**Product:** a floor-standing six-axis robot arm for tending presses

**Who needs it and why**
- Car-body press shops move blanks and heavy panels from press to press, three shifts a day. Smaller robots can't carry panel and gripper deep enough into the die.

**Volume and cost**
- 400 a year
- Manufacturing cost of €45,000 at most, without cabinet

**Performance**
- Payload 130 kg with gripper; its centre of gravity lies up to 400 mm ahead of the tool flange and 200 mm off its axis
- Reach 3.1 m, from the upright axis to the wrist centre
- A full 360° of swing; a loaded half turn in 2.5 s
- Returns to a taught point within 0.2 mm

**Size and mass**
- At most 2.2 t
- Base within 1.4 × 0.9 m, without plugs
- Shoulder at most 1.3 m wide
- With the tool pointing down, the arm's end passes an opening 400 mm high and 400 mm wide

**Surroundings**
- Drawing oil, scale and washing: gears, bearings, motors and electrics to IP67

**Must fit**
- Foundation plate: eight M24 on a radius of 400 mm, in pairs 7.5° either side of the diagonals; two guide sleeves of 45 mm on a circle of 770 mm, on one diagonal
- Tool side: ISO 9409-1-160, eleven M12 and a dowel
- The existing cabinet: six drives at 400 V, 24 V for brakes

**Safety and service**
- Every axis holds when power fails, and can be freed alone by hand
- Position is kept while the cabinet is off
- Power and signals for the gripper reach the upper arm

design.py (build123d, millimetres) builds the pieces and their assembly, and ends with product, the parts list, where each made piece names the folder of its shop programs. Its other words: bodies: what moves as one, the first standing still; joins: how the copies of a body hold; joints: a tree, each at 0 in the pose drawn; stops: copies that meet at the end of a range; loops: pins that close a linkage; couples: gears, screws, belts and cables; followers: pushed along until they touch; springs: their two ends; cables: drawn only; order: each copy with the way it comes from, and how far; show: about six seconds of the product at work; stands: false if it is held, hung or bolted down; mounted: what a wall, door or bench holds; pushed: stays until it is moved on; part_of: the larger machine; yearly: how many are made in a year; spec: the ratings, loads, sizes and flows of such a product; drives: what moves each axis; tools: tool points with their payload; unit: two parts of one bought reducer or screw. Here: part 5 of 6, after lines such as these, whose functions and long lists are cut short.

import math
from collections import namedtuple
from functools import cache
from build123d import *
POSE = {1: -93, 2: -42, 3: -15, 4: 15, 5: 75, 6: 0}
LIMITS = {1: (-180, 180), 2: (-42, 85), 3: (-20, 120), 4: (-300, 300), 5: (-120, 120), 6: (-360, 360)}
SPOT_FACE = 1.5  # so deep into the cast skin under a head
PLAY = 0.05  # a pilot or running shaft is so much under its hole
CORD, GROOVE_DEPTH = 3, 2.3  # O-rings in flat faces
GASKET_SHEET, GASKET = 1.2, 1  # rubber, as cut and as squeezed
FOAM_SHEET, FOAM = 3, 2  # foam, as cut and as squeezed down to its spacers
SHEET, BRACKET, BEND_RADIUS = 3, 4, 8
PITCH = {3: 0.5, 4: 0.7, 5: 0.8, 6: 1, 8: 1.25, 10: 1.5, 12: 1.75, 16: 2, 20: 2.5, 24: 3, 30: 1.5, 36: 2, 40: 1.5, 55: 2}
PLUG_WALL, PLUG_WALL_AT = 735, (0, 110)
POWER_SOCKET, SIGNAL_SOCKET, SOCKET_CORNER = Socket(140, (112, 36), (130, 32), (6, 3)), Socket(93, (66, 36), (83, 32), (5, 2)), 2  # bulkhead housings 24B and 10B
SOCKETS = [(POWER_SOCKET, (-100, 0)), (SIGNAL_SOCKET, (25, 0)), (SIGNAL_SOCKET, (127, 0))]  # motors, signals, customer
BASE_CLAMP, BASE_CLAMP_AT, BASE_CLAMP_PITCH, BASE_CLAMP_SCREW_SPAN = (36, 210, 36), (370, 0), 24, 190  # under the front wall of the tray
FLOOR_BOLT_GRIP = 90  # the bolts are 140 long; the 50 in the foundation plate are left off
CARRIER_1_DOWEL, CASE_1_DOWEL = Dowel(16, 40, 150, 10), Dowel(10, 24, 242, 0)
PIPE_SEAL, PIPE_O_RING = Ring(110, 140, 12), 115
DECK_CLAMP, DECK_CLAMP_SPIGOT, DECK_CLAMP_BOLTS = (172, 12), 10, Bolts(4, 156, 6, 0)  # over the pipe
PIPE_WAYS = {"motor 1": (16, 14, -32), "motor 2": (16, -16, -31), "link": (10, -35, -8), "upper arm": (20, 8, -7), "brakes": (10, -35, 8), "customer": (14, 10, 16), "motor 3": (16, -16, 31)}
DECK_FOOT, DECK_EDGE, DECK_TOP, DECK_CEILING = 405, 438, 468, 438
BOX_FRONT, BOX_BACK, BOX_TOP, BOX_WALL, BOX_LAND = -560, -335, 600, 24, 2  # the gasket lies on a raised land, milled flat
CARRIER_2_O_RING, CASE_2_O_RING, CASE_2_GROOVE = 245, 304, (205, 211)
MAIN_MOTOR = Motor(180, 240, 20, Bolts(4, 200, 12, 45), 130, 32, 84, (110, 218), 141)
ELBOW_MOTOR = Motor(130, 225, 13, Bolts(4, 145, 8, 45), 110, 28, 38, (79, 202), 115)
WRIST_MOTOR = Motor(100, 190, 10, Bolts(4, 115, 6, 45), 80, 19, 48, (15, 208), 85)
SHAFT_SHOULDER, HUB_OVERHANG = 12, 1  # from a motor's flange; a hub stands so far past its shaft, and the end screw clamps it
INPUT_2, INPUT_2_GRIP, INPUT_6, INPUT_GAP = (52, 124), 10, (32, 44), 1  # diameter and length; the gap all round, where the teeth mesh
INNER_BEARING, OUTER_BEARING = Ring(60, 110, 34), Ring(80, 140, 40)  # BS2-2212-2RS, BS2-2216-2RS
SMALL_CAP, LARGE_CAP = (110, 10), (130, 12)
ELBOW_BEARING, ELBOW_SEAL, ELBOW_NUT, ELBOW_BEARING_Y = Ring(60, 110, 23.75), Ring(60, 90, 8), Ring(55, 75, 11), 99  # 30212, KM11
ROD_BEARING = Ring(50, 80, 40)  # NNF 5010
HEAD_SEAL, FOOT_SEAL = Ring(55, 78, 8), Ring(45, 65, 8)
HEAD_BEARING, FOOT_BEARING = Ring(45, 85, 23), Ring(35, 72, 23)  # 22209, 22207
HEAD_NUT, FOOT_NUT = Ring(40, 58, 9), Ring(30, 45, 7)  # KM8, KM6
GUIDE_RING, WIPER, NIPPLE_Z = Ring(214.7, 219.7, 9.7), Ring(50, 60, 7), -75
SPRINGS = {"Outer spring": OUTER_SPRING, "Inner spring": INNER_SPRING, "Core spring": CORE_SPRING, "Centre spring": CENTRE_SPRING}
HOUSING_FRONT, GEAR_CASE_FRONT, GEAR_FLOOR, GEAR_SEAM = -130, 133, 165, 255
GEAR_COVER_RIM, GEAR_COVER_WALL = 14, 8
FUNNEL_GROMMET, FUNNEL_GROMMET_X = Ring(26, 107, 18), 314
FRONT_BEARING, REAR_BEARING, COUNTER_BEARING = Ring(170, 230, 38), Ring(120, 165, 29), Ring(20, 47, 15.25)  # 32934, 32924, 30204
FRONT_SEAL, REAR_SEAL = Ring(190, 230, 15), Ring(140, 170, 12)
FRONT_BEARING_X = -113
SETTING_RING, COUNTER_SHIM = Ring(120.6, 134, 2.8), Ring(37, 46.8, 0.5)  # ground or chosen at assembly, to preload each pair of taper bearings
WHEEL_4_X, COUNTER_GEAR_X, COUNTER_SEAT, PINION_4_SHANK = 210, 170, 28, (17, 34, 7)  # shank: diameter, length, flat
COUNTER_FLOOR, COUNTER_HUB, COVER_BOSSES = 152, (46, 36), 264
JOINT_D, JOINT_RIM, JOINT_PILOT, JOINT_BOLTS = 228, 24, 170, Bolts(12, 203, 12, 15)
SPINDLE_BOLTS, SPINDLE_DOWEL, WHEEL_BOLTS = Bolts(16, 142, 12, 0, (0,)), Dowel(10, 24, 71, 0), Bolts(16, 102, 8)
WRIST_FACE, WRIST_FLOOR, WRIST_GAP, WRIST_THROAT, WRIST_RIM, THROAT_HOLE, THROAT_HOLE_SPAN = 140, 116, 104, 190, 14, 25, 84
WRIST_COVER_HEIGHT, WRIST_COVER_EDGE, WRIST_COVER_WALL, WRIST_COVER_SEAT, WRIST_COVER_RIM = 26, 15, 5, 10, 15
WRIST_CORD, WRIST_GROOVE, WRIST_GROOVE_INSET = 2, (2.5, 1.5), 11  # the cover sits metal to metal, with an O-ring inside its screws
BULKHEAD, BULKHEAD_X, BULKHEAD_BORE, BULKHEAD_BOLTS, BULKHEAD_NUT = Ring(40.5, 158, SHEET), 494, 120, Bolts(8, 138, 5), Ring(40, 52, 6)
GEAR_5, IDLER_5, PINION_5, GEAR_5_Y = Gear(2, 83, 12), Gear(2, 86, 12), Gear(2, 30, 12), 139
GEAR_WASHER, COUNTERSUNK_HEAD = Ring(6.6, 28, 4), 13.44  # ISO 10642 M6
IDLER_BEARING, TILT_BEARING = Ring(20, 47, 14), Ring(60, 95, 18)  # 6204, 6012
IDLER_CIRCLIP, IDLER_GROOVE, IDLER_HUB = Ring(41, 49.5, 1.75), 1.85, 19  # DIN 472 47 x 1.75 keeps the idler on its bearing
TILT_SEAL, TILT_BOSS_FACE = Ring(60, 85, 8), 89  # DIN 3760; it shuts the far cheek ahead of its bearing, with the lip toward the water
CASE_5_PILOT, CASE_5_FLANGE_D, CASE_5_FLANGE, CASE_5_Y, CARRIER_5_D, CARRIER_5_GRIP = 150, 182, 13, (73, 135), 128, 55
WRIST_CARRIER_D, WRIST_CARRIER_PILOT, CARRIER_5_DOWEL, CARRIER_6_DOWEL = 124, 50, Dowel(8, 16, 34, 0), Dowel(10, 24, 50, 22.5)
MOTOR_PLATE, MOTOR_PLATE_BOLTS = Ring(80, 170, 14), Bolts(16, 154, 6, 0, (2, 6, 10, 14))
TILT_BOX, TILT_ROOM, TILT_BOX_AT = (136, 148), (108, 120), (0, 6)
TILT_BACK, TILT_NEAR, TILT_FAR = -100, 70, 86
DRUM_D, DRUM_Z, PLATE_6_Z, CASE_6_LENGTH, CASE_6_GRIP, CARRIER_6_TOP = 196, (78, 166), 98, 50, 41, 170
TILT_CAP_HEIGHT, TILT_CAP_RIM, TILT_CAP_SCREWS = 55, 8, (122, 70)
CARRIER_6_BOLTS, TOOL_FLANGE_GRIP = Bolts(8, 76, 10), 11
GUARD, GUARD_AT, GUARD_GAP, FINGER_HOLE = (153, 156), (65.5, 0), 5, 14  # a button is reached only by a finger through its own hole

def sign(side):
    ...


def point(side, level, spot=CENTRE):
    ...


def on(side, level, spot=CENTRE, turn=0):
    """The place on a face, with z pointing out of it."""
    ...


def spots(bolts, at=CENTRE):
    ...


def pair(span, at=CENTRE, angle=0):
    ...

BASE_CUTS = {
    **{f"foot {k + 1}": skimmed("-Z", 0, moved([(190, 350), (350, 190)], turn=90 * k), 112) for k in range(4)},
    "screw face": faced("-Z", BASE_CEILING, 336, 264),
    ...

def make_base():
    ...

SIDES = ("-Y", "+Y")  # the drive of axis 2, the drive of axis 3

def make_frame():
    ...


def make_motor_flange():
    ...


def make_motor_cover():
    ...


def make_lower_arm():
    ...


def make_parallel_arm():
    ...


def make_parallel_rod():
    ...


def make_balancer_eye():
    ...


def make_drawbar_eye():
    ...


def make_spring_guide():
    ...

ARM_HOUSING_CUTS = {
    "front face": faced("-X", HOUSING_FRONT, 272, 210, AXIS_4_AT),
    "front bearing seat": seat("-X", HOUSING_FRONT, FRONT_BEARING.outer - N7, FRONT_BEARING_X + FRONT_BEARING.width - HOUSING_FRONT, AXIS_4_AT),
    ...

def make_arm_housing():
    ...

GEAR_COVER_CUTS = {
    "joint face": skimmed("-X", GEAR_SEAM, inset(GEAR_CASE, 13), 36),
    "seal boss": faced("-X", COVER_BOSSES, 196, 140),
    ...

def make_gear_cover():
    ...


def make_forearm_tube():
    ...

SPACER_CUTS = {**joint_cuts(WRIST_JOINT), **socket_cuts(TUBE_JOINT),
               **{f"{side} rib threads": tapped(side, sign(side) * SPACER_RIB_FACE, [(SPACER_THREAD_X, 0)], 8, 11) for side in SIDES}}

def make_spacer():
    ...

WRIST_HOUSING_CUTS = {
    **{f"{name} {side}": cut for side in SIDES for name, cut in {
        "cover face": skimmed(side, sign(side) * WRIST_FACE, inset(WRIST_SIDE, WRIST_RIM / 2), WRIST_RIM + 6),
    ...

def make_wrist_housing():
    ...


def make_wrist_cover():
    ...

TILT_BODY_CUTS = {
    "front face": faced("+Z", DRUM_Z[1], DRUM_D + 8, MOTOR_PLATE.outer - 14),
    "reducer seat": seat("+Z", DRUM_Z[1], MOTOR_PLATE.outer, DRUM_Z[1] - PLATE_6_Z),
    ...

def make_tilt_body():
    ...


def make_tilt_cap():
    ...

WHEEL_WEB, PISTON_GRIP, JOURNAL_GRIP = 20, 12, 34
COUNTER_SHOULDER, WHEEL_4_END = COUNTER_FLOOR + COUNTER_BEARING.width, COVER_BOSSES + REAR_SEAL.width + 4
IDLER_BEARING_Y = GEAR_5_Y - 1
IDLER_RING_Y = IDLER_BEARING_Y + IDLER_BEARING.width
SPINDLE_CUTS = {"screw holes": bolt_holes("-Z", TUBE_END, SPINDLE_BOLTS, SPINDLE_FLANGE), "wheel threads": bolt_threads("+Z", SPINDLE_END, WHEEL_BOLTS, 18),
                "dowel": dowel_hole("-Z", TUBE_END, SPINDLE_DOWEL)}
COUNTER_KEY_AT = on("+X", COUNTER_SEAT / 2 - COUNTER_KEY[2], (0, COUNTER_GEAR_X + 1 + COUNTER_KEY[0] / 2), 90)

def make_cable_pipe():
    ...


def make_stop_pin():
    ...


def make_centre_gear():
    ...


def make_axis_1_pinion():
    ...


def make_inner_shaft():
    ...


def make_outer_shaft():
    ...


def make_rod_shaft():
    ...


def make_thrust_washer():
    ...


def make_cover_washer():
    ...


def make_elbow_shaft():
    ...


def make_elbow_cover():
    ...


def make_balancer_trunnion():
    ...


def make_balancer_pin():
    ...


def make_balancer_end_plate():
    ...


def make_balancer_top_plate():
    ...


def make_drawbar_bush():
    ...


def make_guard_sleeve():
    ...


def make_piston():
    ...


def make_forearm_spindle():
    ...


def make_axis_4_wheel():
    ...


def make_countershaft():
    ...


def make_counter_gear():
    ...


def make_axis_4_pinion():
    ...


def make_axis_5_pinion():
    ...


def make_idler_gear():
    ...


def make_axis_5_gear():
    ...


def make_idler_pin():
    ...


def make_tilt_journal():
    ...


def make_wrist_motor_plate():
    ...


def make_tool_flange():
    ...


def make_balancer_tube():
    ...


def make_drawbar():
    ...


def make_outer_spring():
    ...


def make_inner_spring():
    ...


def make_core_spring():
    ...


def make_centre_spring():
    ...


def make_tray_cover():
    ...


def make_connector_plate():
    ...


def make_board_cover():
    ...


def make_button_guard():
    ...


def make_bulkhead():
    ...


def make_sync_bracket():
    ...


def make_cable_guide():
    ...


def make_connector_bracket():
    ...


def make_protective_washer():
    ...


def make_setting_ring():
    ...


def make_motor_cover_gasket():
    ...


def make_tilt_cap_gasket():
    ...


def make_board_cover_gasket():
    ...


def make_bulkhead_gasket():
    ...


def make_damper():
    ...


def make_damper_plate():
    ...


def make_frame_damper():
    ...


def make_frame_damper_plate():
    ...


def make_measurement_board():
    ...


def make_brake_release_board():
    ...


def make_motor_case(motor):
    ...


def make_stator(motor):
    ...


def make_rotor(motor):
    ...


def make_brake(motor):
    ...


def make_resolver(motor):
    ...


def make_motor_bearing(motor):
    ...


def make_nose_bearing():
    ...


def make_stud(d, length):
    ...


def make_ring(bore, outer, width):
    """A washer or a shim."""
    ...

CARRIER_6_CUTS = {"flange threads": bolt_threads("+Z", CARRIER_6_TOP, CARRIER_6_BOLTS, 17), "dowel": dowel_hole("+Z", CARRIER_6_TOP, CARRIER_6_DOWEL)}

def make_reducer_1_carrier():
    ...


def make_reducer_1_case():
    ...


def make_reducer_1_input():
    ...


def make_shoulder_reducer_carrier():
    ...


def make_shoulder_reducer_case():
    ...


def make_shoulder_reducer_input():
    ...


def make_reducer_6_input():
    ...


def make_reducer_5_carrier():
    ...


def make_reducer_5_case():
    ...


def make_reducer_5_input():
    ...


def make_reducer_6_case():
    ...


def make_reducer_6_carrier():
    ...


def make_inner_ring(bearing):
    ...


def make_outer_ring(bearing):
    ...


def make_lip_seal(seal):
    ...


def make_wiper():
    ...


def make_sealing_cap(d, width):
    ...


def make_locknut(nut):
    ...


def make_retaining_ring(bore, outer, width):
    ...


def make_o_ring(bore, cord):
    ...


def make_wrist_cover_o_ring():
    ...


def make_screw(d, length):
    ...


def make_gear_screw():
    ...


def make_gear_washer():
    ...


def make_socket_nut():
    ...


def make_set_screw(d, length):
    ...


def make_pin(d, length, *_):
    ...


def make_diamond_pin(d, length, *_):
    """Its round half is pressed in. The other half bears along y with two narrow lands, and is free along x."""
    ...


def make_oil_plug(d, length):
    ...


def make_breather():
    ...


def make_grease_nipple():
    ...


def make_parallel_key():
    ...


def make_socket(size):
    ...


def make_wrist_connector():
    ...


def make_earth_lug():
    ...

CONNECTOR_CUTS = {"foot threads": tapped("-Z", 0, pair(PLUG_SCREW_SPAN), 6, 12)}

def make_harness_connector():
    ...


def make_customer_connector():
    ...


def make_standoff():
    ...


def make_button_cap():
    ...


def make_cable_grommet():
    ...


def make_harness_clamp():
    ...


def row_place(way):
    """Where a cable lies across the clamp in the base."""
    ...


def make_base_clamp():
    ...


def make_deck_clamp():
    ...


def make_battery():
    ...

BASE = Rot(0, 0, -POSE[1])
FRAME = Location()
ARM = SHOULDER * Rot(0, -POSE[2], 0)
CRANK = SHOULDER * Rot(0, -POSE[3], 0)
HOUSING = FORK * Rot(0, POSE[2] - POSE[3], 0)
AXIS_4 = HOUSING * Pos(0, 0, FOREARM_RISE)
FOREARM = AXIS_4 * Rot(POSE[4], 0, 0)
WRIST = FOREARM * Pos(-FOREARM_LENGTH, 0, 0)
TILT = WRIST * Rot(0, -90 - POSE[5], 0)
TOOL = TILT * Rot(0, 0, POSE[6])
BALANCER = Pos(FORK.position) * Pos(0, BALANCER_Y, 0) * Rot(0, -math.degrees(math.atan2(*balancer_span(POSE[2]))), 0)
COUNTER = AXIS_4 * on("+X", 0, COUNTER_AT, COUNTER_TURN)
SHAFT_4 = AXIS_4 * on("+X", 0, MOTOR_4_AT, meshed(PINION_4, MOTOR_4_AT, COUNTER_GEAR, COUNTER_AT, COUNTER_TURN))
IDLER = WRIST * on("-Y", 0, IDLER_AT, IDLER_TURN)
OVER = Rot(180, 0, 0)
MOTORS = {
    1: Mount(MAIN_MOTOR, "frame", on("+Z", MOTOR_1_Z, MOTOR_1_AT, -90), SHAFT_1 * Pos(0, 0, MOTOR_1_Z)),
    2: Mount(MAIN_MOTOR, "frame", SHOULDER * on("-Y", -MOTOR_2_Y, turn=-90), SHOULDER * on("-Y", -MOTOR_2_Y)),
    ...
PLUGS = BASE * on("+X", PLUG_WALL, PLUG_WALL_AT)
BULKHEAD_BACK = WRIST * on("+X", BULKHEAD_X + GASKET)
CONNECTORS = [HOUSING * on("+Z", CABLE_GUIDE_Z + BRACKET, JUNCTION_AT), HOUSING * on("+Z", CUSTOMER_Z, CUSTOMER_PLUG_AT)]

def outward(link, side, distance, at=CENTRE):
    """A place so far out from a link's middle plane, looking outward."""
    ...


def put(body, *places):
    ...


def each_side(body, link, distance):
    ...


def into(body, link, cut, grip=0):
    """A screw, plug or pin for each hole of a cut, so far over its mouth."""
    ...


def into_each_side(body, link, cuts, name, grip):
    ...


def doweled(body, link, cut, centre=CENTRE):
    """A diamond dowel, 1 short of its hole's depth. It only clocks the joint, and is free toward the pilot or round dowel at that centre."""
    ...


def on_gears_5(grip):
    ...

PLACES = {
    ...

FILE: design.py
    "Front seal": put("arm housing", AXIS_4 * on("+X", HOUSING_FRONT + 1)),
    "Front bearing inner": put("forearm", AXIS_4 * on("+X", FRONT_BEARING_X)),
    "Front bearing outer": put("arm housing", AXIS_4 * on("+X", FRONT_BEARING_X)),
    "Rear bearing inner": put("forearm", AXIS_4 * on("-X", GEAR_FLOOR)),
    "Rear bearing outer": put("arm housing", AXIS_4 * on("-X", GEAR_FLOOR)),
    "Setting ring": put("forearm", FOREARM * on("+X", GEAR_FLOOR)),
    "Axis 4 wheel": put("forearm", FOREARM * on("+X", 0)),
    "Wheel screw": into("forearm", FOREARM * on("+X", 0), SPINDLE_CUTS["wheel threads"], WHEEL_WEB),
    "Countershaft": put("countershaft", COUNTER),
    "Parallel key": put("countershaft", COUNTER * COUNTER_KEY_AT),
    "Counter gear": put("countershaft", COUNTER * Pos(0, 0, COUNTER_GEAR_X)),
    "Counter bearing inner": put("countershaft", COUNTER * on("-Z", COUNTER_SHOULDER), COUNTER * on("+Z", COVER_BOSSES)),
    "Counter bearing outer": put("arm housing", COUNTER * on("-Z", COUNTER_SHOULDER), COUNTER * on("+Z", COVER_BOSSES)),
    "Counter shim": put("arm housing", COUNTER * Pos(0, 0, COVER_BOSSES + COUNTER_BEARING.width)),
    "Axis 4 pinion": put("rotor 4", SHAFT_4),
    "Gear cover dowel": into("arm housing", HOUSING, ARM_HOUSING_CUTS["cover dowels"], -12)[:1],
    "Gear cover diamond dowel": doweled("arm housing", HOUSING, ARM_HOUSING_CUTS["cover dowels"], ARM_HOUSING_CUTS["cover dowels"].spots[0]),
    "Gear cover": put("arm housing", AXIS_4),
    "Rear seal": put("arm housing", AXIS_4 * on("-X", COVER_BOSSES + REAR_SEAL.width)),
    "Gear cover screw": into("arm housing", HOUSING, ARM_HOUSING_CUTS["cover threads"], GEAR_COVER_RIM - SPOT_FACE),
    "Cover plug": into("arm housing", AXIS_4, GEAR_COVER_CUTS["plug threads"]),
    "Funnel grommet": put("arm housing", AXIS_4 * on("+X", FUNNEL_GROMMET_X)),
    "Cable guide": put("arm housing", HOUSING),
    "Connector bracket": put("arm housing", HOUSING),
    "Bracket screw": [copy for name in ("cable guide threads", "bracket threads") for copy in into("arm housing", HOUSING, ARM_HOUSING_CUTS[name], BRACKET)],
    "Harness connector": put("arm housing", CONNECTORS[0]),
    "Customer connector": put("arm housing", CONNECTORS[1]),
    "Connector screw": [copy for place in CONNECTORS for copy in into("arm housing", place, CONNECTOR_CUTS["foot threads"], BRACKET)],
    "Spacer": put("forearm", FOREARM),
    "Forearm dowel": into("forearm", FOREARM, SPACER_CUTS["rear dowel"], -13) + into("forearm", WRIST, WRIST_HOUSING_CUTS["rear dowel"], -13),
    "Forearm screw": into("forearm", FOREARM, SPACER_CUTS["joint threads"], JOINT_RIM) + into("forearm", WRIST, WRIST_HOUSING_CUTS["joint threads"], JOINT_RIM),
    # Axis 5
    "Wrist housing": put("forearm", WRIST),
    "Throat cap": into("forearm", WRIST, WRIST_HOUSING_CUTS["throat hole"], -7),
    "Wrist oil plug": into("forearm", WRIST, WRIST_HOUSING_CUTS["oil plug threads"], -1),
    "Bulkhead gasket": put("forearm", WRIST * on("+X", BULKHEAD_X)),
    "Bulkhead": put("forearm", BULKHEAD_BACK),
    "Bulkhead screw": into("forearm", WRIST, WRIST_HOUSING_CUTS["bulkhead threads"], GASKET + BULKHEAD.width),
    "Wrist connector": put("forearm", BULKHEAD_BACK * Pos(0, 0, BULKHEAD.width)),
    "Wrist connector nut": put("forearm", BULKHEAD_BACK * OVER),
    "Wrist motor plate": put("forearm", MOTORS[5].case) + put("tilt", MOTORS[6].case),
    "Motor plate screw": into("forearm", WRIST, WRIST_HOUSING_CUTS["motor plate threads"], MOTOR_PLATE.width),
    "Axis 5 pinion": put("rotor 5", MOTORS[5].rotor * Pos(0, 0, -WRIST_MOTOR.reach - HUB_OVERHANG)),
    "Idler pin": put("forearm", IDLER),
    "Idler bearing inner": put("forearm", IDLER * Pos(0, 0, IDLER_BEARING_Y)),
    "Idler bearing outer": put("idler", IDLER * Pos(0, 0, IDLER_BEARING_Y)),
    "Idler gear": put("idler", IDLER * Pos(0, 0, GEAR_5_Y)),
    "Idler gear circlip": put("idler", IDLER * Pos(0, 0, IDLER_RING_Y)),
    "Idler retaining ring": put("forearm", IDLER * Pos(0, 0, IDLER_RING_Y)),
    "Axis 5 gear": put("input 5", outward(WRIST, "-Y", GEAR_5_Y)),
    "Reducer 5 case": put("forearm", WRIST * on("-Y", 0)),
    "Reducer 5 carrier": put("tilt", TILT * on("-Y", 0)),
    "Reducer 5 input": put("input 5", WRIST * on("-Y", 0)),
    "Gear washer": on_gears_5(0),
    "Gear screw": on_gears_5(GEAR_WASHER.width) + put("rotor 6", MOTORS[6].rotor * on("-Z", -SHAFT_SHOULDER - INPUT_6[1])),
    "Reducer 5 case screw": into("forearm", WRIST, WRIST_HOUSING_CUTS["reducer threads"], CASE_5_FLANGE),
    "Reducer 5 carrier screw": into("tilt", TILT, TILT_BODY_CUTS["carrier threads"], CARRIER_5_GRIP),
    "Reducer 5 dowel": doweled("tilt", TILT, TILT_BODY_CUTS["carrier dowel"]),
    "Tilt seal": put("forearm", WRIST * on("-Y", TILT_BOSS_FACE + TILT_SEAL.width)),
    "Tilt bearing inner": put("tilt", WRIST * on("-Y", WRIST_FLOOR)),
    "Tilt bearing outer": put("forearm", WRIST * on("-Y", WRIST_FLOOR)),
    "Tilt journal": put("tilt", TILT * on("+Y", 0)),
    "Journal screw": into("tilt", TILT, TILT_BODY_CUTS["journal threads"], JOURNAL_GRIP),
    "Wrist cover O-ring": each_side("forearm", WRIST, WRIST_FACE + WRIST_GROOVE[1] - WRIST_CORD / 2),
    "Wrist cover": each_side("forearm", WRIST, WRIST_FACE),
    "Wrist cover screw": into_each_side("forearm", WRIST, WRIST_HOUSING_CUTS, "cover threads", WRIST_COVER_SEAT),
    # Axis 6
    "Tilt body": put("tilt", TILT),
    "Tilt cap gasket": put("tilt", TILT * on("-Z", TILT_BACK, TILT_BOX_AT)),
    "Tilt cap": put("tilt", TILT * on("-Z", TILT_BACK - GASKET, TILT_BOX_AT)),
    "Tilt cap screw": into("tilt", TILT, TILT_BODY_CUTS["cap threads"], GASKET + TILT_CAP_RIM - SPOT_FACE),
    "Reducer 6 case": put("tilt", TILT),
    "Reducer 6 carrier": put("tool flange", TOOL),
    "Reducer 6 input": put("rotor 6", MOTORS[6].rotor),
    "Reducer 6 screw": into("tilt", TILT, TILT_BODY_CUTS["reducer threads"], MOTOR_PLATE.width + CASE_6_GRIP),
    "Tool flange": put("tool flange", TOOL),
    "Tool flange screw": into("tool flange", TOOL, CARRIER_6_CUTS["flange threads"], TOOL_FLANGE_GRIP),
    "Tool flange dowel": doweled("tool flange", TOOL, CARRIER_6_CUTS["dowel"]),
}


def placed(name, piece):
    return [place * piece for _, place in PLACES[name]]


if __name__ == "__main__":
    assembly = Compound(children=[
        *placed("Base", make_base()),  # Base
        *placed("Floor washer", make_ring(25, 44, 4)),  # Floor washer
        *placed("Floor bolt", make_screw(24, FLOOR_BOLT_GRIP)),  # Floor bolt
        *placed("Drain plug", make_oil_plug(16, 12)),  # Drain plug
        *placed("Stop pin", make_stop_pin()),  # Stop pin
        *placed("Stop pin screw", make_screw(16, 90)),  # Stop pin screw
        *placed("Sync bracket", make_sync_bracket()),  # Sync bracket
        *placed("Sync bracket screw", make_screw(8, 16)),  # Sync bracket screw
        *placed("Tray cover", make_tray_cover()),  # Tray cover
        *placed("Tray cover screw", make_screw(6, 12)),  # Tray cover screw
        *placed("Connector plate", make_connector_plate()),  # Connector plate
        *placed("Connector plate screw", make_screw(6, 12)),  # Connector plate screw
        *placed("Power socket", make_socket(POWER_SOCKET)),  # Power socket
        *placed("Signal socket", make_socket(SIGNAL_SOCKET)),  # Signal socket
        *placed("Socket screw", make_screw(4, 14)),  # Socket screw
        *placed("Socket nut", make_socket_nut()),  # Socket nut
        *placed("Earth lug", make_earth_lug()),  # Earth lug
        *placed("Earth screw", make_screw(6, 10)),  # Earth screw
        *placed("Cable pipe", make_cable_pipe()),  # Cable pipe
        *placed("Base clamp", make_base_clamp()),  # Base clamp
        *placed("Base clamp screw", make_screw(6, 45)),  # Base clamp screw
        *placed("Reducer 1 carrier", make_reducer_1_carrier()),  # Reducer 1 carrier

        *placed("Reducer 1 case", make_reducer_1_case()),  # Reducer 1 case
        *placed("Reducer 1 input", make_reducer_1_input()),  # Reducer 1 input
        *placed("Reducer 1 O-ring", make_o_ring(442, 5)),  # Reducer 1 O-ring
        *placed("Pipe O-ring", make_o_ring(PIPE_O_RING, CORD)),  # Pipe O-ring
        *placed("Filler plug", make_oil_plug(16, 12)),  # Filler plug
        *placed("Breather", make_breather()),  # Breather
        *placed("Base screw", make_screw(16, 60)),  # Base screw
        *placed("Carrier dowel", make_diamond_pin(*CARRIER_1_DOWEL)),  # Carrier dowel
        *placed("Centre gear", make_centre_gear()),  # Centre gear
        *placed("Centre gear screw", make_screw(10, 45)),  # Centre gear screw
        *placed("Frame", make_frame()),  # Frame
        *placed("Frame screw", make_screw(12, 60)),  # Frame screw
        *placed("Case dowel", make_diamond_pin(*CASE_1_DOWEL)),  # Case dowel
        *placed("Pipe seal", make_lip_seal(PIPE_SEAL)),  # Pipe seal
        *placed("Deck clamp", make_deck_clamp()),  # Deck clamp
        *placed("Deck clamp screw", make_screw(6, 20)),  # Deck clamp screw
        *placed("Axis 1 pinion", make_axis_1_pinion()),  # Axis 1 pinion
        *placed("Pinion washer", make_ring(10.5, 40, 4)),  # Pinion washer
        *placed("Pinion screw", make_screw(10, 25)),  # Pinion screw
        *placed("Main motor case", make_motor_case(MAIN_MOTOR)),  # Main motor case
        *placed("Main motor stator", make_stator(MAIN_MOTOR)),  # Main motor stator
        *placed("Main motor rotor", make_rotor(MAIN_MOTOR)),  # Main motor rotor
        *placed("Main motor brake", make_brake(MAIN_MOTOR)),  # Main motor brake
        *placed("Main motor resolver", make_resolver(MAIN_MOTOR)),  # Main motor resolver
        *placed("Main motor bearing", make_motor_bearing(MAIN_MOTOR)),  # Main motor bearing
        *placed("Elbow motor case", make_motor_case(ELBOW_MOTOR)),  # Elbow motor case
        *placed("Elbow motor stator", make_stator(ELBOW_MOTOR)),  # Elbow motor stator
        *placed("Elbow motor rotor", make_rotor(ELBOW_MOTOR)),  # Elbow motor rotor
        *placed("Elbow motor brake", make_brake(ELBOW_MOTOR)),  # Elbow motor brake
        *placed("Elbow motor resolver", make_resolver(ELBOW_MOTOR)),  # Elbow motor resolver
        *placed("Elbow motor bearing", make_motor_bearing(ELBOW_MOTOR)),  # Elbow motor bearing
        *placed("Elbow motor roller bearing", make_nose_bearing()),  # Elbow motor roller bearing
        *placed("Wrist motor case", make_motor_case(WRIST_MOTOR)),  # Wrist motor case
        *placed("Wrist motor stator", make_stator(WRIST_MOTOR)),  # Wrist motor stator
        *placed("Wrist motor rotor", make_rotor(WRIST_MOTOR)),  # Wrist motor rotor
        *placed("Wrist motor brake", make_brake(WRIST_MOTOR)),  # Wrist motor brake
        *placed("Wrist motor resolver", make_resolver(WRIST_MOTOR)),  # Wrist motor resolver
        *placed("Wrist motor bearing", make_motor_bearing(WRIST_MOTOR)),  # Wrist motor bearing
        *placed("Main motor O-ring", make_o_ring(MAIN_MOTOR.o_ring, CORD)),  # Main motor O-ring
        *placed("Elbow motor O-ring", make_o_ring(ELBOW_MOTOR.o_ring, CORD)),  # Elbow motor O-ring
        *placed("Wrist motor O-ring", make_o_ring(WRIST_MOTOR.o_ring, CORD)),  # Wrist motor O-ring
        *placed("Main motor screw", make_screw(12, 40)),  # Main motor screw
        *placed("Elbow motor screw", make_screw(8, 25)),  # Elbow motor screw
        *placed("Wrist motor screw", make_screw(6, 20)),  # Wrist motor screw
        *placed("Motor cover gasket", make_motor_cover_gasket()),  # Motor cover gasket
        *placed("Motor cover", make_motor_cover()),  # Motor cover
        *placed("Motor cover screw", make_screw(5, 30)),  # Motor cover screw
        *placed("Shoulder reducer case", make_shoulder_reducer_case()),  # Shoulder reducer case
        *placed("Shoulder reducer carrier", make_shoulder_reducer_carrier()),  # Shoulder reducer carrier
        *placed("Shoulder reducer input", make_shoulder_reducer_input()),  # Shoulder reducer input
        *placed("Input gear screw", make_screw(10, 30)),  # Input gear screw
        *placed("Shoulder case O-ring", make_o_ring(CASE_2_O_RING, 4)),  # Shoulder case O-ring
        *placed("Shoulder carrier O-ring", make_o_ring(CARRIER_2_O_RING, CORD)),  # Shoulder carrier O-ring
        *placed("Shoulder case screw", make_screw(12, 50)),  # Shoulder case screw
        *placed("Shoulder carrier screw", make_screw(16, 130)),  # Shoulder carrier screw
        *placed("Motor flange", make_motor_flange()),  # Motor flange
        *placed("Motor flange O-ring", make_o_ring(379, 4)),  # Motor flange O-ring
        *placed("Motor flange screw", make_screw(10, 30)),  # Motor flange screw
        *placed("Oil plug", make_oil_plug(16, 12)),  # Oil plug
        *placed("Lower arm", make_lower_arm()),  # Lower arm
        *placed("Parallel arm", make_parallel_arm()),  # Parallel arm
        *placed("Inner shaft", make_inner_shaft()),  # Inner shaft
        *placed("Outer shaft", make_outer_shaft()),  # Outer shaft
        *placed("Small crank bearing inner", make_inner_ring(INNER_BEARING)),  # Small crank bearing inner
        *placed("Small crank bearing outer", make_outer_ring(INNER_BEARING)),  # Small crank bearing outer
        *placed("Large crank bearing inner", make_inner_ring(OUTER_BEARING)),  # Large crank bearing inner
        *placed("Large crank bearing outer", make_outer_ring(OUTER_BEARING)),  # Large crank bearing outer
        *placed("Protective washer", make_protective_washer()),  # Protective washer
        *placed("Crank retaining ring", make_retaining_ring(57, 68, 2)),  # Crank retaining ring
        *placed("Small cap", make_sealing_cap(*SMALL_CAP)),  # Small cap
        *placed("Large cap", make_sealing_cap(*LARGE_CAP)),  # Large cap
        *placed("Damper", make_damper()),  # Damper
        *placed("Damper plate", make_damper_plate()),  # Damper plate
        *placed("Frame damper", make_frame_damper()),  # Frame damper
        *placed("Frame damper plate", make_frame_damper_plate()),  # Frame damper plate
        *placed("Damper screw", make_screw(6, 16)),  # Damper screw
        *placed("Harness clamp", make_harness_clamp()),  # Harness clamp
        *placed("Clamp screw", make_screw(6, 35)),  # Clamp screw
        *placed("Cable grommet", make_cable_grommet()),  # Cable grommet
        *placed("Board cover gasket", make_board_cover_gasket()),  # Board cover gasket
        *placed("Cover spacer", make_ring(6.4, 12, FOAM)),  # Cover spacer
        *placed("Board cover", make_board_cover()),  # Board cover
        *placed("Board cover screw", make_screw(6, 16)),  # Board cover screw
        *placed("Button cap", make_button_cap()),  # Button cap
        *placed("Guard spacer", make_ring(6.4, 12, GUARD_GAP)),  # Guard spacer
        *placed("Button guard", make_button_guard()),  # Button guard
        *placed("Guard screw", make_screw(6, 25)),  # Guard screw
        *placed("Standoff", make_standoff()),  # Standoff
        *placed("Measurement board", make_measurement_board()),  # Measurement board
        *placed("Brake release board", make_brake_release_board()),  # Brake release board
        *placed("Board screw", make_screw(3, 6)),  # Board screw
        *placed("Battery", make_battery()),  # Battery
        *placed("Battery screw", make_screw(4, 12)),  # Battery screw
        *placed("Arm housing", make_arm_housing()),  # Arm housing
        *placed("Elbow shaft", make_elbow_shaft()),  # Elbow shaft
        *placed("Elbow seal", make_lip_seal(ELBOW_SEAL)),  # Elbow seal
        *placed("Elbow bearing inner", make_inner_ring(ELBOW_BEARING)),  # Elbow bearing inner
        *placed("Elbow bearing outer", make_outer_ring(ELBOW_BEARING)),  # Elbow bearing outer
        *placed("Elbow locknut", make_locknut(ELBOW_NUT)),  # Elbow locknut
        *placed("Elbow cover", make_elbow_cover()),  # Elbow cover
        *placed("Balancer trunnion", make_balancer_trunnion()),  # Balancer trunnion
        *placed("Elbow cover screw", make_screw(10, 25)),  # Elbow cover screw
        *placed("Parallel rod", make_parallel_rod()),  # Parallel rod
        *placed("Rod bearing inner", make_inner_ring(ROD_BEARING)),  # Rod bearing inner
        *placed("Rod bearing outer", make_outer_ring(ROD_BEARING)),  # Rod bearing outer
        *placed("Thrust washer", make_thrust_washer()),  # Thrust washer
        *placed("Cover washer", make_cover_washer()),  # Cover washer
        *placed("Rod shaft", make_rod_shaft()),  # Rod shaft
        *placed("Lock screw", make_set_screw(10, 30)),  # Lock screw
        *placed("Balancer pin", make_balancer_pin()),  # Balancer pin
        *placed("Balancer eye", make_balancer_eye()),  # Balancer eye
        *placed("Balancer top plate", make_balancer_top_plate()),  # Balancer top plate
        *placed("Balancer tube", make_balancer_tube()),  # Balancer tube
        *placed("Balancer vent", make_oil_plug(8, 5)),  # Balancer vent
        *placed("Balancer end plate", make_balancer_end_plate()),  # Balancer end plate
        *placed("Drawbar bush", make_drawbar_bush()),  # Drawbar bush
        *placed("Guard sleeve", make_guard_sleeve()),  # Guard sleeve
        *placed("Wiper", make_wiper()),  # Wiper
        *placed("Grease nipple", make_grease_nipple()),  # Grease nipple
        *placed("Drawbar", make_drawbar()),  # Drawbar
        *placed("Piston", make_piston()),  # Piston
        *placed("Guide ring", make_retaining_ring(*GUIDE_RING)),  # Guide ring
        *placed("Piston screw", make_screw(20, 45)),  # Piston screw
        *placed("Spring guide", make_spring_guide()),  # Spring guide
        *placed("Outer spring", make_outer_spring()),  # Outer spring
        *placed("Inner spring", make_inner_spring()),  # Inner spring
        *placed("Core spring", make_core_spring()),  # Core spring
        *placed("Centre spring", make_centre_spring()),  # Centre spring
        *placed("Drawbar stud", make_stud(24, 60)),  # Drawbar stud
        *placed("Drawbar eye", make_drawbar_eye()),  # Drawbar eye
        *placed("Head bearing inner", make_inner_ring(HEAD_BEARING)),  # Head bearing inner
        *placed("Head bearing outer", make_outer_ring(HEAD_BEARING)),  # Head bearing outer
        *placed("Foot bearing inner", make_inner_ring(FOOT_BEARING)),  # Foot bearing inner
        *placed("Foot bearing outer", make_outer_ring(FOOT_BEARING)),  # Foot bearing outer
        *placed("Head seal", make_lip_seal(HEAD_SEAL)),  # Head seal
        *placed("Foot seal", make_lip_seal(FOOT_SEAL)),  # Foot seal
        *placed("Jack hole plug", make_set_screw(12, 12)),  # Jack hole plug
        *placed("Head locknut", make_locknut(HEAD_NUT)),  # Head locknut
        *placed("Foot locknut", make_locknut(FOOT_NUT)),  # Foot locknut
        *placed("Head cap", make_sealing_cap(HEAD_BEARING.outer, 10)),  # Head cap
        *placed("Foot cap", make_sealing_cap(FOOT_BEARING.outer, 9)),  # Foot cap
        *placed("Forearm tube", make_forearm_tube()),  # Forearm tube
        *placed("Forearm spindle", make_forearm_spindle()),  # Forearm spindle
        *placed("Spindle screw", make_screw(12, 40)),  # Spindle screw
        *placed("Spindle dowel", make_diamond_pin(*SPINDLE_DOWEL)),  # Spindle dowel
        *placed("Front seal", make_lip_seal(FRONT_SEAL)),  # Front seal
        *placed("Front bearing inner", make_inner_ring(FRONT_BEARING)),  # Front bearing inner
        *placed("Front bearing outer", make_outer_ring(FRONT_BEARING)),  # Front bearing outer
        *placed("Rear bearing inner", make_inner_ring(REAR_BEARING)),  # Rear bearing inner
        *placed("Rear bearing outer", make_outer_ring(REAR_BEARING)),  # Rear bearing outer
        *placed("Setting ring", make_setting_ring()),  # Setting ring
        *placed("Axis 4 wheel", make_axis_4_wheel()),  # Axis 4 wheel
        *placed("Wheel screw", make_screw(8, 35)),  # Wheel screw
        *placed("Countershaft", make_countershaft()),  # Countershaft
        *placed("Parallel key", make_parallel_key()),  # Parallel key
        *placed("Counter gear", make_counter_gear()),  # Counter gear
        *placed("Counter bearing inner", make_inner_ring(COUNTER_BEARING)),  # Counter bearing inner
        *placed("Counter bearing outer", make_outer_ring(COUNTER_BEARING)),  # Counter bearing outer
        *placed("Counter shim", make_ring(*COUNTER_SHIM)),  # Counter shim
        *placed("Axis 4 pinion", make_axis_4_pinion()),  # Axis 4 pinion
        *placed("Gear cover dowel", make_pin(8, 24)),  # Gear cover dowel
        *placed("Gear cover diamond dowel", make_diamond_pin(8, 24)),  # Gear cover diamond dowel
        *placed("Gear cover", make_gear_cover()),  # Gear cover
        *placed("Rear seal", make_lip_seal(REAR_SEAL)),  # Rear seal
        *placed("Gear cover screw", make_screw(8, 30)),  # Gear cover screw
        *placed("Cover plug", make_oil_plug(10, 8)),  # Cover plug
        *placed("Funnel grommet", make_ring(*FUNNEL_GROMMET)),  # Funnel grommet
        *placed("Cable guide", make_cable_guide()),  # Cable guide
        *placed("Connector bracket", make_connector_bracket()),  # Connector bracket
        *placed("Bracket screw", make_screw(8, 16)),  # Bracket screw
        *placed("Harness connector", make_harness_connector()),  # Harness connector
        *placed("Customer connector", make_customer_connector()),  # Customer connector
        *placed("Connector screw", make_screw(6, 12)),  # Connector screw
        *placed("Spacer", make_spacer()),  # Spacer
        *placed("Forearm dowel", make_pin(10, 24)),  # Forearm dowel
        *placed("Forearm screw", make_screw(12, 45)),  # Forearm screw
        *placed("Wrist housing", make_wrist_housing()),  # Wrist housing
        *placed("Throat cap", make_sealing_cap(THROAT_HOLE, 7)),  # Throat cap
        *placed("Wrist oil plug", make_set_screw(10, 8)),  # Wrist oil plug
        *placed("Bulkhead gasket", make_bulkhead_gasket()),  # Bulkhead gasket
        *placed("Bulkhead", make_bulkhead()),  # Bulkhead
        *placed("Bulkhead screw", make_screw(5, 12)),  # Bulkhead screw
        *placed("Wrist connector", make_wrist_connector()),  # Wrist connector
        *placed("Wrist connector nut", make_locknut(BULKHEAD_NUT)),  # Wrist connector nut
        *placed("Wrist motor plate", make_wrist_motor_plate()),  # Wrist motor plate
        *placed("Motor plate screw", make_screw(6, 25)),  # Motor plate screw
        *placed("Axis 5 pinion", make_axis_5_pinion()),  # Axis 5 pinion
        *placed("Idler pin", make_idler_pin()),  # Idler pin
        *placed("Idler bearing inner", make_inner_ring(IDLER_BEARING)),  # Idler bearing inner
        *placed("Idler bearing outer", make_outer_ring(IDLER_BEARING)),  # Idler bearing outer
        *placed("Idler gear", make_idler_gear()),  # Idler gear
        *placed("Idler gear circlip", make_retaining_ring(*IDLER_CIRCLIP)),  # Idler gear circlip
        *placed("Idler retaining ring", make_retaining_ring(19, 23, 1.2)),  # Idler retaining ring
        *placed("Axis 5 gear", make_axis_5_gear()),  # Axis 5 gear
        *placed("Reducer 5 case", make_reducer_5_case()),  # Reducer 5 case
        *placed("Reducer 5 carrier", make_reducer_5_carrier()),  # Reducer 5 carrier
        *placed("Reducer 5 input", make_reducer_5_input()),  # Reducer 5 input
        *placed("Gear washer", make_gear_washer()),  # Gear washer
        *placed("Gear screw", make_gear_screw()),  # Gear screw
        *placed("Reducer 5 case screw", make_screw(8, 25)),  # Reducer 5 case screw
        *placed("Reducer 5 carrier screw", make_screw(10, 70)),  # Reducer 5 carrier screw
        *placed("Reducer 5 dowel", make_diamond_pin(*CARRIER_5_DOWEL)),  # Reducer 5 dowel
        *placed("Tilt seal", make_lip_seal(TILT_SEAL)),  # Tilt seal
        *placed("Tilt bearing inner", make_inner_ring(TILT_BEARING)),  # Tilt bearing inner
        *placed("Tilt bearing outer", make_outer_ring(TILT_BEARING)),  # Tilt bearing outer
        *placed("Tilt journal", make_tilt_journal()),  # Tilt journal
        *placed("Journal screw", make_screw(6, 45)),  # Journal screw
        *placed("Wrist cover O-ring", make_wrist_cover_o_ring()),  # Wrist cover O-ring
        *placed("Wrist cover", make_wrist_cover()),  # Wrist cover
        *placed("Wrist cover screw", make_screw(5, 20)),  # Wrist cover screw
        *placed("Tilt body", make_tilt_body()),  # Tilt body
        *placed("Tilt cap gasket", make_tilt_cap_gasket()),  # Tilt cap gasket
        *placed("Tilt cap", make_tilt_cap()),  # Tilt cap
        *placed("Tilt cap screw", make_screw(5, 16)),  # Tilt cap screw
        *placed("Reducer 6 case", make_reducer_6_case()),  # Reducer 6 case
        *placed("Reducer 6 carrier", make_reducer_6_carrier()),  # Reducer 6 carrier
        *placed("Reducer 6 input", make_reducer_6_input()),  # Reducer 6 input
        *placed("Reducer 6 screw", make_screw(6, 65)),  # Reducer 6 screw
        *placed("Tool flange", make_tool_flange()),  # Tool flange
        *placed("Tool flange screw", make_screw(10, 25)),  # Tool flange screw
        *placed("Tool flange dowel", make_diamond_pin(*CARRIER_6_DOWEL)),  # Tool flange dowel
    ])


# ================================================================ the product
WHITE, STEEL, ZINC, RUBBER = "#f1f1ee paint", "steel", "zinc steel", "black rubber"
IRON, A356, NBR = "ductile iron", "aluminium A356", "rubber NBR"
S355, C45, CRMO, GEAR_STEEL = "structural steel S355", "steel C45", "alloy steel 42CrMo4", "case-hardening steel 16MnCr5"
DC01, GALVANISED = "steel DC01", "galvanised steel DX51D"
MAIN_MOTOR_NAME = "AC servo motor 400 V 6 kW, 38 N m, 95 N m peak, 4200 rpm at most, with 24 V brake, resolver and thermistor"
ELBOW_MOTOR_NAME = "AC servo motor 400 V 3 kW, 19 N m, 45 N m peak, 1500 rpm, with sealed drive end for a plug-in pinion, 24 V brake, resolver and thermistor"
WRIST_MOTOR_NAME = "AC servo motor 400 V 2 kW, 8 N m, 23 N m peak, 3600 rpm at most, with 24 V brake, resolver and thermistor"
REDUCER_1 = "hollow cycloidal reducer 37:1, 4900 N m, 12000 N m peak, with main bearings and seal"
SHOULDER_REDUCER = "cycloidal reducer 185:1, 6000 N m, 15000 N m peak, with main bearings and seal"
REDUCER_5 = "cycloidal reducer 57:1, 1100 N m, 2700 N m peak, with main bearings and seal"
REDUCER_6 = "compact cycloidal reducer 81:1, 600 N m, 1500 N m peak, with main bearings and seal, greased for life"
X, Y, Z = Vector(1, 0, 0), Vector(0, 1, 0), Vector(0, 0, 1)


def where(link, *local):
    return list((link * Pos(*local or (0, 0, 0))).position)


def toward(link, local):
    return list((link * Pos(local)).position - link.position)


def copies(name, *numbers):
    return [f"{name}-{k}" for k in numbers or range(1, len(PLACES[name]) + 1)]


def share(name, part, parts):
    """One of several like sets of a piece's copies."""
    count = len(PLACES[name]) // parts
    return copies(name)[count * (part - 1):count * part]


def thread(d, start, end, male=False):
    return {"male": male, "d": d, "pitch": PITCH[d], "from": list(start), "to": list(end)}


def threads(cuts):
    return [thread(c.d, point(c.side, c.level, spot), point(c.side, c.level - sign(c.side) * c.depth, spot)) for c in cuts.values() if c.kind == "tap" for spot in c.spots]


def outside_threads(shape, *steps):
    starts = [shape.start] + [z for _, z in shape.outside[:-1]]
    return [thread(shape.outside[k][0], (0, 0, starts[k]), (0, 0, shape.outside[k][1]), True) for k in steps]


def made(folder, material, finish, threaded=None):
    return {"folder": folder, "material": material, "finish": finish} | ({"threads": threaded} if threaded else {})


def bought(name, finish, grams=None, threaded=None, **more):
    return {"bought": name, "finish": finish, **more} | ({"grams": grams} if grams else {}) | ({"threads": threaded} if threaded else {})


def standard(name, finish="blackened steel"):
    return bought(name, finish)


def bearing_ring(name, size):
    return bought(f"{name}, {size.bore} x {size.outer} x {size.width}", STEEL, material="bearing steel 100Cr6")


def diamond_pin(d, length, *_):
    return bought(f"diamond dowel pin {d} x {length}, hardened, shank m6, head {d - PLAY:g}", STEEL)


def lip_seal(size):
    return bought(f"radial shaft seal {size.bore} x {size.outer} x {size.width}", RUBBER, material=NBR)


def sealing_cap(d, width, finish=RUBBER):
    return bought(f"sealing cap VK {d} x {width}", finish, material=NBR)


def locknut(name, size):
    return bought(f"slotted locknut {name}", STEEL, threaded=[thread(size.bore, (0, 0, 0), (0, 0, size.width))])


def oil_plug(d, length, finish):
    return bought(f"sealed screw plug M{d}", finish, threaded=[thread(d, (0, 0, 0), (0, 0, -length), True)])


def hinge(name, parent, child, link, axis, **more):
    return {"name": name, "type": "hinge", "on": parent, "moves": child, "at": where(link), "axis": toward(link, axis), **more}


def main_axis(number, parent, child, link, axis, **more):
    return hinge(f"axis {number}", parent, child, link, axis, range=[end - POSE[number] for end in LIMITS[number]], **more)


def motor_copy(axis, part):
    kind, number = {1: ("Main", 1), 2: ("Main", 2), 3: ("Main", 3), 4: ("Elbow", 1), 5: ("Wrist", 1), 6: ("Wrist", 2)}[axis]
    return share(f"{kind} motor {part}", number, len(PLACES[f"{kind} motor case"]))


def motor_unit(axis):
    return [copy for part in ("case", "stator", "rotor", "brake", "resolver", "bearing") for copy in motor_copy(axis, part)] + copies("Elbow motor roller bearing") * (axis == 4)


def reducer_unit(name, number=1):
    return [f"{name} {part}-{number}" for part in ("case", "carrier")]


def rings(name, number=1):
    return [f"{name} bearing {ring}-{number}" for ring in ("inner", "outer")]


def drive(axis, rated, peak, speed):
    return {"joint": f"axis {axis}", "by": motor_copy(axis, "stator") + motor_copy(axis, "rotor"), "rated": rated, "peak": peak, "speed": speed, "brake": True}


def pose(seconds, *angles):
    return {"move": {f"axis {k}": angle - POSE[k] for k, angle in enumerate(angles, 1)}, "seconds": seconds}


# ---------------------------------------------------------------- order of assembly
def first(*names):
    return {"put": list(names)}


def fit(names, travel=60, way=None):
    """A step; with no way given, the copies come down along their own z."""
    names = [names] if isinstance(names, str) else names
    if way is None:
        piece, number = names[0].rsplit("-", 1)
        way = toward(PLACES[piece][int(number) - 1][1], Z)
    return {"put": names, "from": list(way), "travel": travel}


def group(name, *steps):
    return {"group": name, "steps": list(steps)}


REARWARD, FORWARD = toward(AXIS_4, X), toward(AXIS_4, -X)
NEAR, FAR = toward(WRIST, -Y), toward(WRIST, Y)
UP, DOWN = toward(BALANCER, Z), toward(BALANCER, -Z)


def main_motor_steps(axis):
    return [fit(share("Main motor screw", axis, 3), 300), fit(f"Motor cover gasket-{axis}"), fit(f"Motor cover-{axis}"), fit(share("Motor cover screw", axis, 3))]


def shoulder_steps(k):
    out = Y * sign(SIDES[k - 1])
    return [group(f"gearbox {k + 1}", first(*reducer_unit("Shoulder reducer", k)), fit(f"Shoulder case O-ring-{k}", 80, -out), fit(f"Shoulder carrier O-ring-{k}", 30, -out)),
            fit(f"Case dowel-{k + 1}", 100), fit(f"Carrier dowel-{k + 1}", 200), fit(f"@gearbox {k + 1}", 200, out), fit(share("Shoulder case screw", k, 2), 100), fit(share("Shoulder carrier screw", k, 2), 200),
            group(f"motor flange {k}", first(f"Motor flange-{k}"), fit(f"Motor flange O-ring-{k}", 30, -out)),
            fit(f"@motor flange {k}", 60, out), fit(share("Motor flange screw", k, 2)), fit(share("Oil plug", k, 2)),
            group(f"motor {k + 1}", first(*motor_unit(k + 1)), fit(f"Main motor O-ring-{k + 1}", 100, -out), fit(f"Shoulder reducer input-{k}", 100, -out), fit(f"Input gear screw-{k}", 100)),
            fit(f"@motor {k + 1}", 160, out), *main_motor_steps(k + 1)]


def fit_damper(name, k, screws):
    return [fit(f"@{name.lower()} {k}", 60, toward(PLACES[name][k - 1][1], Z)), fit(share("Damper screw", screws, 6))]


def elbow_steps(k):
    return [fit(f"Elbow shaft-{k}", 120), fit(f"Elbow seal-{k}"), fit(rings("Elbow", k)), fit(f"Elbow locknut-{k}"),
            fit(("Balancer trunnion-1", "Elbow cover-1")[k - 1]), fit(share("Elbow cover screw", k, 2))]


def flange_steps(k):
    """Each screw is laid against the tube and then pushed forward."""
    return [{"put": [screw], "path": [toward(FOREARM, X * 55), toward(FOREARM, point("+X", 0, spot) * 1.5)]} for screw, spot in zip(share("Forearm screw", k, 2), spots(JOINT_BOLTS))]


VULCANISED = [(name, k) for name in ("Damper", "Frame damper") for k in range(1, len(PLACES[name]) + 1)]

# The screws of reducers, gears, spindle, forearm, tool flange and stop pin are of grade 12.9.
# Screws, studs and locknuts go in with thread-locking fluid, and metal joints without an O-ring or gasket, such as the gear cover's, with flange sealant;
# the gearing of axes 1 to 5 runs in oil, and reducer 6 and the other bearings in grease; none of these is a piece or a join
# The keyed gears of axes 1 and 5 are drawn onto their shafts by a stud in the end thread, so no bearing takes the force; it is a tool, and left out
ORDER = [
    *[group(f"{name.lower()} {k}", first(f"{name} plate-{k}"), fit(f"{name}-{k}")) for name, k in VULCANISED],
    # Axis 1 is built upside down, and the whole is then set on its feet; a fitting cone leads the pipe through the lip of its seal
    group("gearbox 1", first(*reducer_unit("Reducer 1"), "Reducer 1 input-1"), fit("Reducer 1 O-ring-1"), fit("Pipe O-ring-1", 30, -Z), fit("Drain plug-2"), fit("Centre gear-1"), fit(copies("Centre gear screw"))),
    group("base", first("Base-1"), fit("Carrier dowel-1"), fit("Stop pin-1", 120), fit("Stop pin screw-1", 400), fit("Earth lug-1", 220), fit("Earth screw-1", 220),
          fit("Base clamp-1", 80, -Z), fit(copies("Base clamp screw"), 80)),
    group("turret", first("Frame-1"), fit("Pipe seal-1", 150, -Z), fit("Case dowel-1"), fit("@gearbox 1", 150, -Z), fit(copies("Frame screw"), 120),
          fit("Cable pipe-1", 300, -Z), fit("@base", 250, -Z), fit(copies("Base screw"), 220)),
    first("@turret"), *[fit(copy, 150) for name in ("Floor washer", "Floor bolt") for copy in copies(name)], fit("Drain plug-1"), fit("Filler plug-1"), fit("Breather-1"),
    fit("Sync bracket-1", 40), fit(copies("Sync bracket screw"), 30),
    fit("Deck clamp-1"), fit(copies("Deck clamp screw")), fit("Earth lug-2"), fit("Earth screw-2"),
    *[step for k, screws in enumerate((1, 2, 5, 6), 1) for step in fit_damper("Frame damper", k, screws)], fit("Balancer pin-1", 80), fit("Cable grommet-1", 30),
    # The parallel arm is lowered beside the bores of the lower arm and pressed in sideways, until the large bearing meets its shoulder
    # Two horseshoe spacers between it and the outer rings keep these square and take the force; they are tools, and left out
    group("crank", first("Parallel arm-1"), *fit_damper("Damper", 2, 4), fit("Inner shaft-1"), fit("Outer shaft-1", 120, Y),
          fit(rings("Small crank")), fit("Protective washer-1"), fit("Crank retaining ring-1"),
          {"put": rings("Large crank"), "path": [[0, -44, 0], toward(CRANK, X * -250)]}),
    group("lower arm", first("Lower arm-1"), {"put": ["Large cap-1"], "path": [[0, 60, 0], toward(ARM, Z * -250)]},
          {"put": ["@crank"], "path": [[0, 44, 0], toward(ARM, Z * -350)]}, fit("Small cap-1"),
          *fit_damper("Damper", 1, 3), fit("Harness clamp-1", 400, toward(ARM, Z)), fit(copies("Clamp screw"))),
    fit("@lower arm", 600, Z), *shoulder_steps(1), *shoulder_steps(2),
    # The upper arm is built on a bench
    group("forearm tube", first("Forearm tube-1"), fit("Front seal-1", 80), fit(rings("Front")), fit("Spindle dowel-1"), fit("Forearm spindle-1"), fit(copies("Spindle screw"), 280)),
    group("countershaft", first("Countershaft-1"), fit("Parallel key-1", 20), fit("Counter gear-1", 60, FORWARD), fit(rings("Counter", 1))),
    group("gear cover", first("Gear cover-1"), fit("Rear seal-1"), fit("Counter shim-1", 40, FORWARD), fit(copies("Cover plug")), fit("Funnel grommet-1", 100)),
    group("motor 4", first(*motor_unit(4)), fit("Elbow motor O-ring-1", 60, REARWARD), fit("Axis 4 pinion-1")),
    group("customer bracket", first("Connector bracket-1"), fit("Customer connector-1"), fit(share("Connector screw", 2, 2))),
    group("upper arm", first("Arm housing-1"), fit("@forearm tube", 350, FORWARD), fit(rings("Rear"), 150, REARWARD), fit("@countershaft", 150, REARWARD),
          fit("Setting ring-1", 150), fit("Axis 4 wheel-1", 150), fit(copies("Wheel screw"), 120), fit(rings("Counter", 2)), fit("Gear cover dowel-1"), fit("Gear cover diamond dowel-1"),
          fit("@gear cover", 60, REARWARD), fit(copies("Gear cover screw")), fit("@motor 4", 80, FORWARD), fit(copies("Elbow motor screw"), 300),
          fit("Cable guide-1", 250, -Y), fit(share("Bracket screw", 1, 2), 250), fit("Harness connector-1", 200, -Y), fit(share("Connector screw", 1, 2)),
          fit("@customer bracket", 60, Y), fit(share("Bracket screw", 2, 2), 30)),
    fit("@upper arm", 300, toward(HOUSING, Z)), *elbow_steps(1), *elbow_steps(2),
    # The washers lie in the rod's eyes, where grease holds them; motor 1 follows the lower shaft, which is pressed in from its side
    group("rod", first("Parallel rod-1"), fit(rings("Rod", 1), 60, -Y), fit(rings("Rod", 2), 60, -Y), fit(copies("Thrust washer")), fit(copies("Cover washer"))),
    fit("@rod", 250, toward(CRANK, X)), fit("Rod shaft-1", 140), fit("Rod shaft-2", 140), fit(copies("Lock screw")),
    group("motor 1", first(*motor_unit(1)), fit("Main motor O-ring-1", 100, -Z), fit("Axis 1 pinion-1", 90, -Z), fit("Pinion washer-1"), fit("Pinion screw-1")),
    fit("@motor 1", 150, Z), *main_motor_steps(1),
    # The balancer is greased, closed under a press that holds the piston 150 down from the seam, and welded round (MAG)
    group("spring pack", first("Drawbar-1"), fit("Piston-1"), fit("Piston screw-1"), fit("Guide ring-1"), fit([f"{name}-2" for name in SPRINGS], 820, DOWN),
          fit("Spring guide-1", 620, DOWN), fit([f"{name}-1" for name in SPRINGS], 560, DOWN)),
    group("balancer", first("Balancer tube-1"), fit("Balancer end plate-1", 60, DOWN), fit("Drawbar bush-1", 80, DOWN), fit("@spring pack", 950, UP), fit("Balancer top plate-1"), fit("Balancer eye-1"),
          fit("Guard sleeve-1", 320, DOWN), fit("Wiper-1", 200, DOWN), fit("Grease nipple-1"), fit("Drawbar stud-1", 60, DOWN), fit("Drawbar eye-1", 60, DOWN), fit(["Head seal-1", "Foot seal-1"]),
          fit(rings("Head")), fit(rings("Foot")), fit("Balancer vent-1")),
    # Two jack screws hold the piston at the fitted length until both eyes are on their pins; they are tools, and left out
    fit("@balancer", 100, -Y), fit(["Head locknut-1", "Foot locknut-1"]), fit(["Head cap-1", "Foot cap-1"]), fit(copies("Jack hole plug"), 30),
    # The wrist is built on a bench; reducer 6 takes its dowel, and the journal its bearing, while each still lies on the press table
    group("reducer 6", first(*reducer_unit("Reducer 6")), fit("Tool flange dowel-1")),
    group("journal", first("Tilt journal-1"), fit(rings("Tilt"), 60, NEAR)),
    group("motor 6", first(*motor_unit(6)), fit("Wrist motor O-ring-2", 60, toward(TILT, Z)), fit("Wrist motor plate-2", 80, toward(TILT, Z)), fit(share("Wrist motor screw", 2, 2), 220),
          fit("Reducer 6 input-1", 60, toward(TILT, Z)), fit("Gear screw-3")),
    group("tilt", first("Tilt body-1"), fit("@motor 6", 280, toward(TILT, Z)), fit("@reducer 6", 80, toward(TILT, Z)), fit(copies("Reducer 6 screw"), 100),
          fit("Tool flange-1"), fit(copies("Tool flange screw")), fit("Reducer 5 dowel-1"), fit("Tilt cap gasket-1"), fit("Tilt cap-1"), fit(copies("Tilt cap screw"), 80)),
    group("motor 5", first(*motor_unit(5)), fit("Wrist motor O-ring-1", 60, NEAR), fit("Wrist motor plate-1", 80, NEAR), fit(share("Wrist motor screw", 1, 2), 220)),
    group("idler", first("Idler gear-1"), fit(rings("Idler")), fit("Idler gear circlip-1")),
    group("bulkhead", first("Bulkhead-1"), fit("Wrist connector-1"), fit("Wrist connector nut-1")),
    *[group(f"wrist cover {k}", first(f"Wrist cover-{k}"), fit(f"Wrist cover O-ring-{k}", 20, inward)) for k, inward in ((1, FAR), (2, NEAR))],
    # A sleeve passes round the journal's collar and presses on the bearing's outer ring, so the balls take no force; it is a tool, and left out
    group("wrist", first("Wrist housing-1"), fit(copies("Throat cap"), 320), fit("Tilt seal-1", 80, FAR), fit("@tilt", 320, FORWARD), fit([*reducer_unit("Reducer 5"), "Reducer 5 input-1"], 100), fit(copies("Reducer 5 case screw")),
          fit(copies("Reducer 5 carrier screw"), 100), fit("@journal", 80, FAR), fit(copies("Journal screw"), 80),
          fit("@motor 5", 260, NEAR), fit(copies("Motor plate screw")), fit("Axis 5 pinion-1", 60, NEAR), fit("Axis 5 gear-1"), fit(copies("Gear washer")), fit(copies("Gear screw", 1, 2)),
          fit("Idler pin-1"), fit("@idler", 60, NEAR), fit("Idler retaining ring-1"),
          fit("Bulkhead gasket-1"), fit("@bulkhead", 60, REARWARD), fit(copies("Bulkhead screw"), 100),
          fit("@wrist cover 1", 60, NEAR), fit(share("Wrist cover screw", 1, 2)), fit("@wrist cover 2", 60, FAR), fit(share("Wrist cover screw", 2, 2)),
          fit(copies("Wrist oil plug"), 30), fit("Forearm dowel-2")),
    group("spacer", first("Spacer-1"), fit("Forearm dowel-1")),
    fit("@spacer", 60, FORWARD), *flange_steps(1), fit("@wrist", 60, FORWARD), *flange_steps(2),
    # The harness is threaded and plugged as each link goes on, ahead of that link's covers; it has no steps here, and its straps are left out
    fit("Battery-1", 250), fit(copies("Battery screw"), 250),
    group("boards", first("Board cover-1"), fit(copies("Button cap"), 20), fit(copies("Standoff"), 20, -X), fit("Measurement board-1"), fit("Brake release board-1", 60, X), fit(copies("Board screw"))),
    fit("Board cover gasket-1"), fit(copies("Cover spacer")), fit("@boards", 60, -X), fit(copies("Board cover screw")),
    fit(copies("Guard spacer")), fit("Button guard-1"), fit(copies("Guard screw")),
    group("sockets", first("Connector plate-1"), fit(copies("Power socket") + copies("Signal socket")), fit(copies("Socket screw")), fit(copies("Socket nut"))),
    fit("@sockets", 100, toward(PLUGS, Z)), fit(copies("Connector plate screw"), 100), fit("Tray cover-1"), fit(copies("Tray cover screw")),
]

PRESSED = [
    ("Pipe seal-1", "Frame-1"), ("Reducer 1 O-ring-1", "Reducer 1 case-1"), ("Axis 1 pinion-1", "Main motor rotor-1"), ("Balancer pin-1", "Frame-1"),
    *[(f"Shoulder case O-ring-{k}", f"Shoulder reducer case-{k}") for k in (1, 2)],
    ("Inner shaft-1", "Parallel arm-1"), ("Small crank bearing inner-1", "Inner shaft-1"), ("Small crank bearing outer-1", "Lower arm-1"), ("Small cap-1", "Lower arm-1"),
    ("Outer shaft-1", "Parallel arm-1"), ("Large crank bearing inner-1", "Outer shaft-1"), ("Large crank bearing outer-1", "Lower arm-1"), ("Large cap-1", "Lower arm-1"),
    *[(f"{name}-{k}", "Lower arm-1") for name in ("Elbow seal", "Elbow bearing outer") for k in (1, 2)],
    ("Rod shaft-1", "Parallel arm-1"), ("Rod shaft-2", "Arm housing-1"),
    *[joined for k in (1, 2) for joined in ((f"Rod bearing outer-{k}", "Parallel rod-1"), (f"Rod bearing inner-{k}", f"Rod shaft-{k}"), (f"Counter bearing inner-{k}", "Countershaft-1"))],
    ("Drawbar bush-1", "Balancer end plate-1"), ("Guard sleeve-1", "Balancer end plate-1"), ("Wiper-1", "Guard sleeve-1"),
    ("Head bearing outer-1", "Balancer eye-1"), ("Head cap-1", "Balancer eye-1"), ("Foot bearing outer-1", "Drawbar eye-1"), ("Foot cap-1", "Drawbar eye-1"),
    ("Head seal-1", "Balancer eye-1"), ("Foot seal-1", "Drawbar eye-1"),
    ("Front seal-1", "Arm housing-1"), ("Front bearing outer-1", "Arm housing-1"), ("Front bearing inner-1", "Forearm tube-1"), ("Rear bearing outer-1", "Arm housing-1"),
    ("Counter gear-1", "Countershaft-1"), ("Counter bearing outer-1", "Arm housing-1"), ("Counter bearing outer-2", "Gear cover-1"), ("Axis 4 pinion-1", "Elbow motor rotor-1"),
    ("Rear seal-1", "Gear cover-1"), ("Funnel grommet-1", "Gear cover-1"),
    ("Gear cover dowel-1", "Arm housing-1"), ("Gear cover diamond dowel-1", "Arm housing-1"),
    *zip(copies("Carrier dowel"), ("Base-1", "Lower arm-1", "Parallel arm-1")), *[(dowel, "Frame-1") for dowel in copies("Case dowel")],
    ("Spindle dowel-1", "Forearm tube-1"), ("Reducer 5 dowel-1", "Tilt body-1"), ("Tool flange dowel-1", "Reducer 6 carrier-1"),
    ("Forearm dowel-1", "Spacer-1"), ("Forearm dowel-2", "Wrist housing-1"), *[(cap, "Wrist housing-1") for cap in copies("Throat cap")],
    ("Axis 5 pinion-1", "Wrist motor rotor-1"), ("Axis 5 gear-1", "Reducer 5 input-1"),
    ("Idler pin-1", "Wrist housing-1"), ("Idler bearing inner-1", "Idler pin-1"), ("Idler bearing outer-1", "Idler gear-1"),
    ("Tilt seal-1", "Wrist housing-1"), ("Tilt bearing outer-1", "Wrist housing-1"), ("Tilt bearing inner-1", "Tilt journal-1"),
    ("Cable grommet-1", "Frame-1"), *[(copy, "Board cover-1") for copy in copies("Standoff") + copies("Button cap")],
]
WELDED = [("Balancer end plate-1", "Balancer tube-1"), ("Balancer top plate-1", "Balancer tube-1"), ("Balancer eye-1", "Balancer top plate-1")]


# ---------------------------------------------------------------- harness
def cable(d, finish, *runs):
    """Each run is a body, its link, and points in that link, each with the way that the cable goes there."""
    return {"d": d, "finish": finish, "through": [[body, where(link, *p[:3]), toward(link, Vector(p[3:]).normalized())] for body, link, *points in runs for p in points]}


def to_motor(axis):
    mount = MOTORS[axis]
    return mount.body, mount.case, (mount.motor.socket[0], 0, mount.motor.socket[1], -1, 0, 0)

def from_tray(way, finish, socket, offset, *runs):
    """From a socket through the clamp in the base and up the pipe to the clamp on the deck. Between the two it lies slack for 750, untwisted at the zero of axis 1."""
    d, x, y = PIPE_WAYS[way]
    held = [(at, row_place(way), BASE_CUTS["clamp threads"].level - BASE_CLAMP[2] / 2, -1, 0, 0) for at, _ in pair(BASE_CLAMP[0] + 10, BASE_CLAMP_AT, 180)]
    base = "base", BASE, (SOCKET_END, SOCKETS[socket][1][0] + offset, PLUG_WALL_AT[1], -1, 0, 0), *held, (110, y, 45 + 0.75 * x, -1, 0, 0), (x, y, 160, 0, 0, 1)
    deck = "frame", FRAME, (x, y, DECK_TOP - DECK_CLAMP_SPIGOT, 0, 0, 1), (x, y, DECK_TOP + DECK_CLAMP[1], 0, 0, 1)
    return cable(d, finish, base, deck, *runs)


def into_box(way, end):
    return "frame", FRAME, (-170, *way, -1, 0, 0), (BOX_BACK - 30, *way, -1, 0, 0), (BOARD_X, *end, -1, 0, 0)
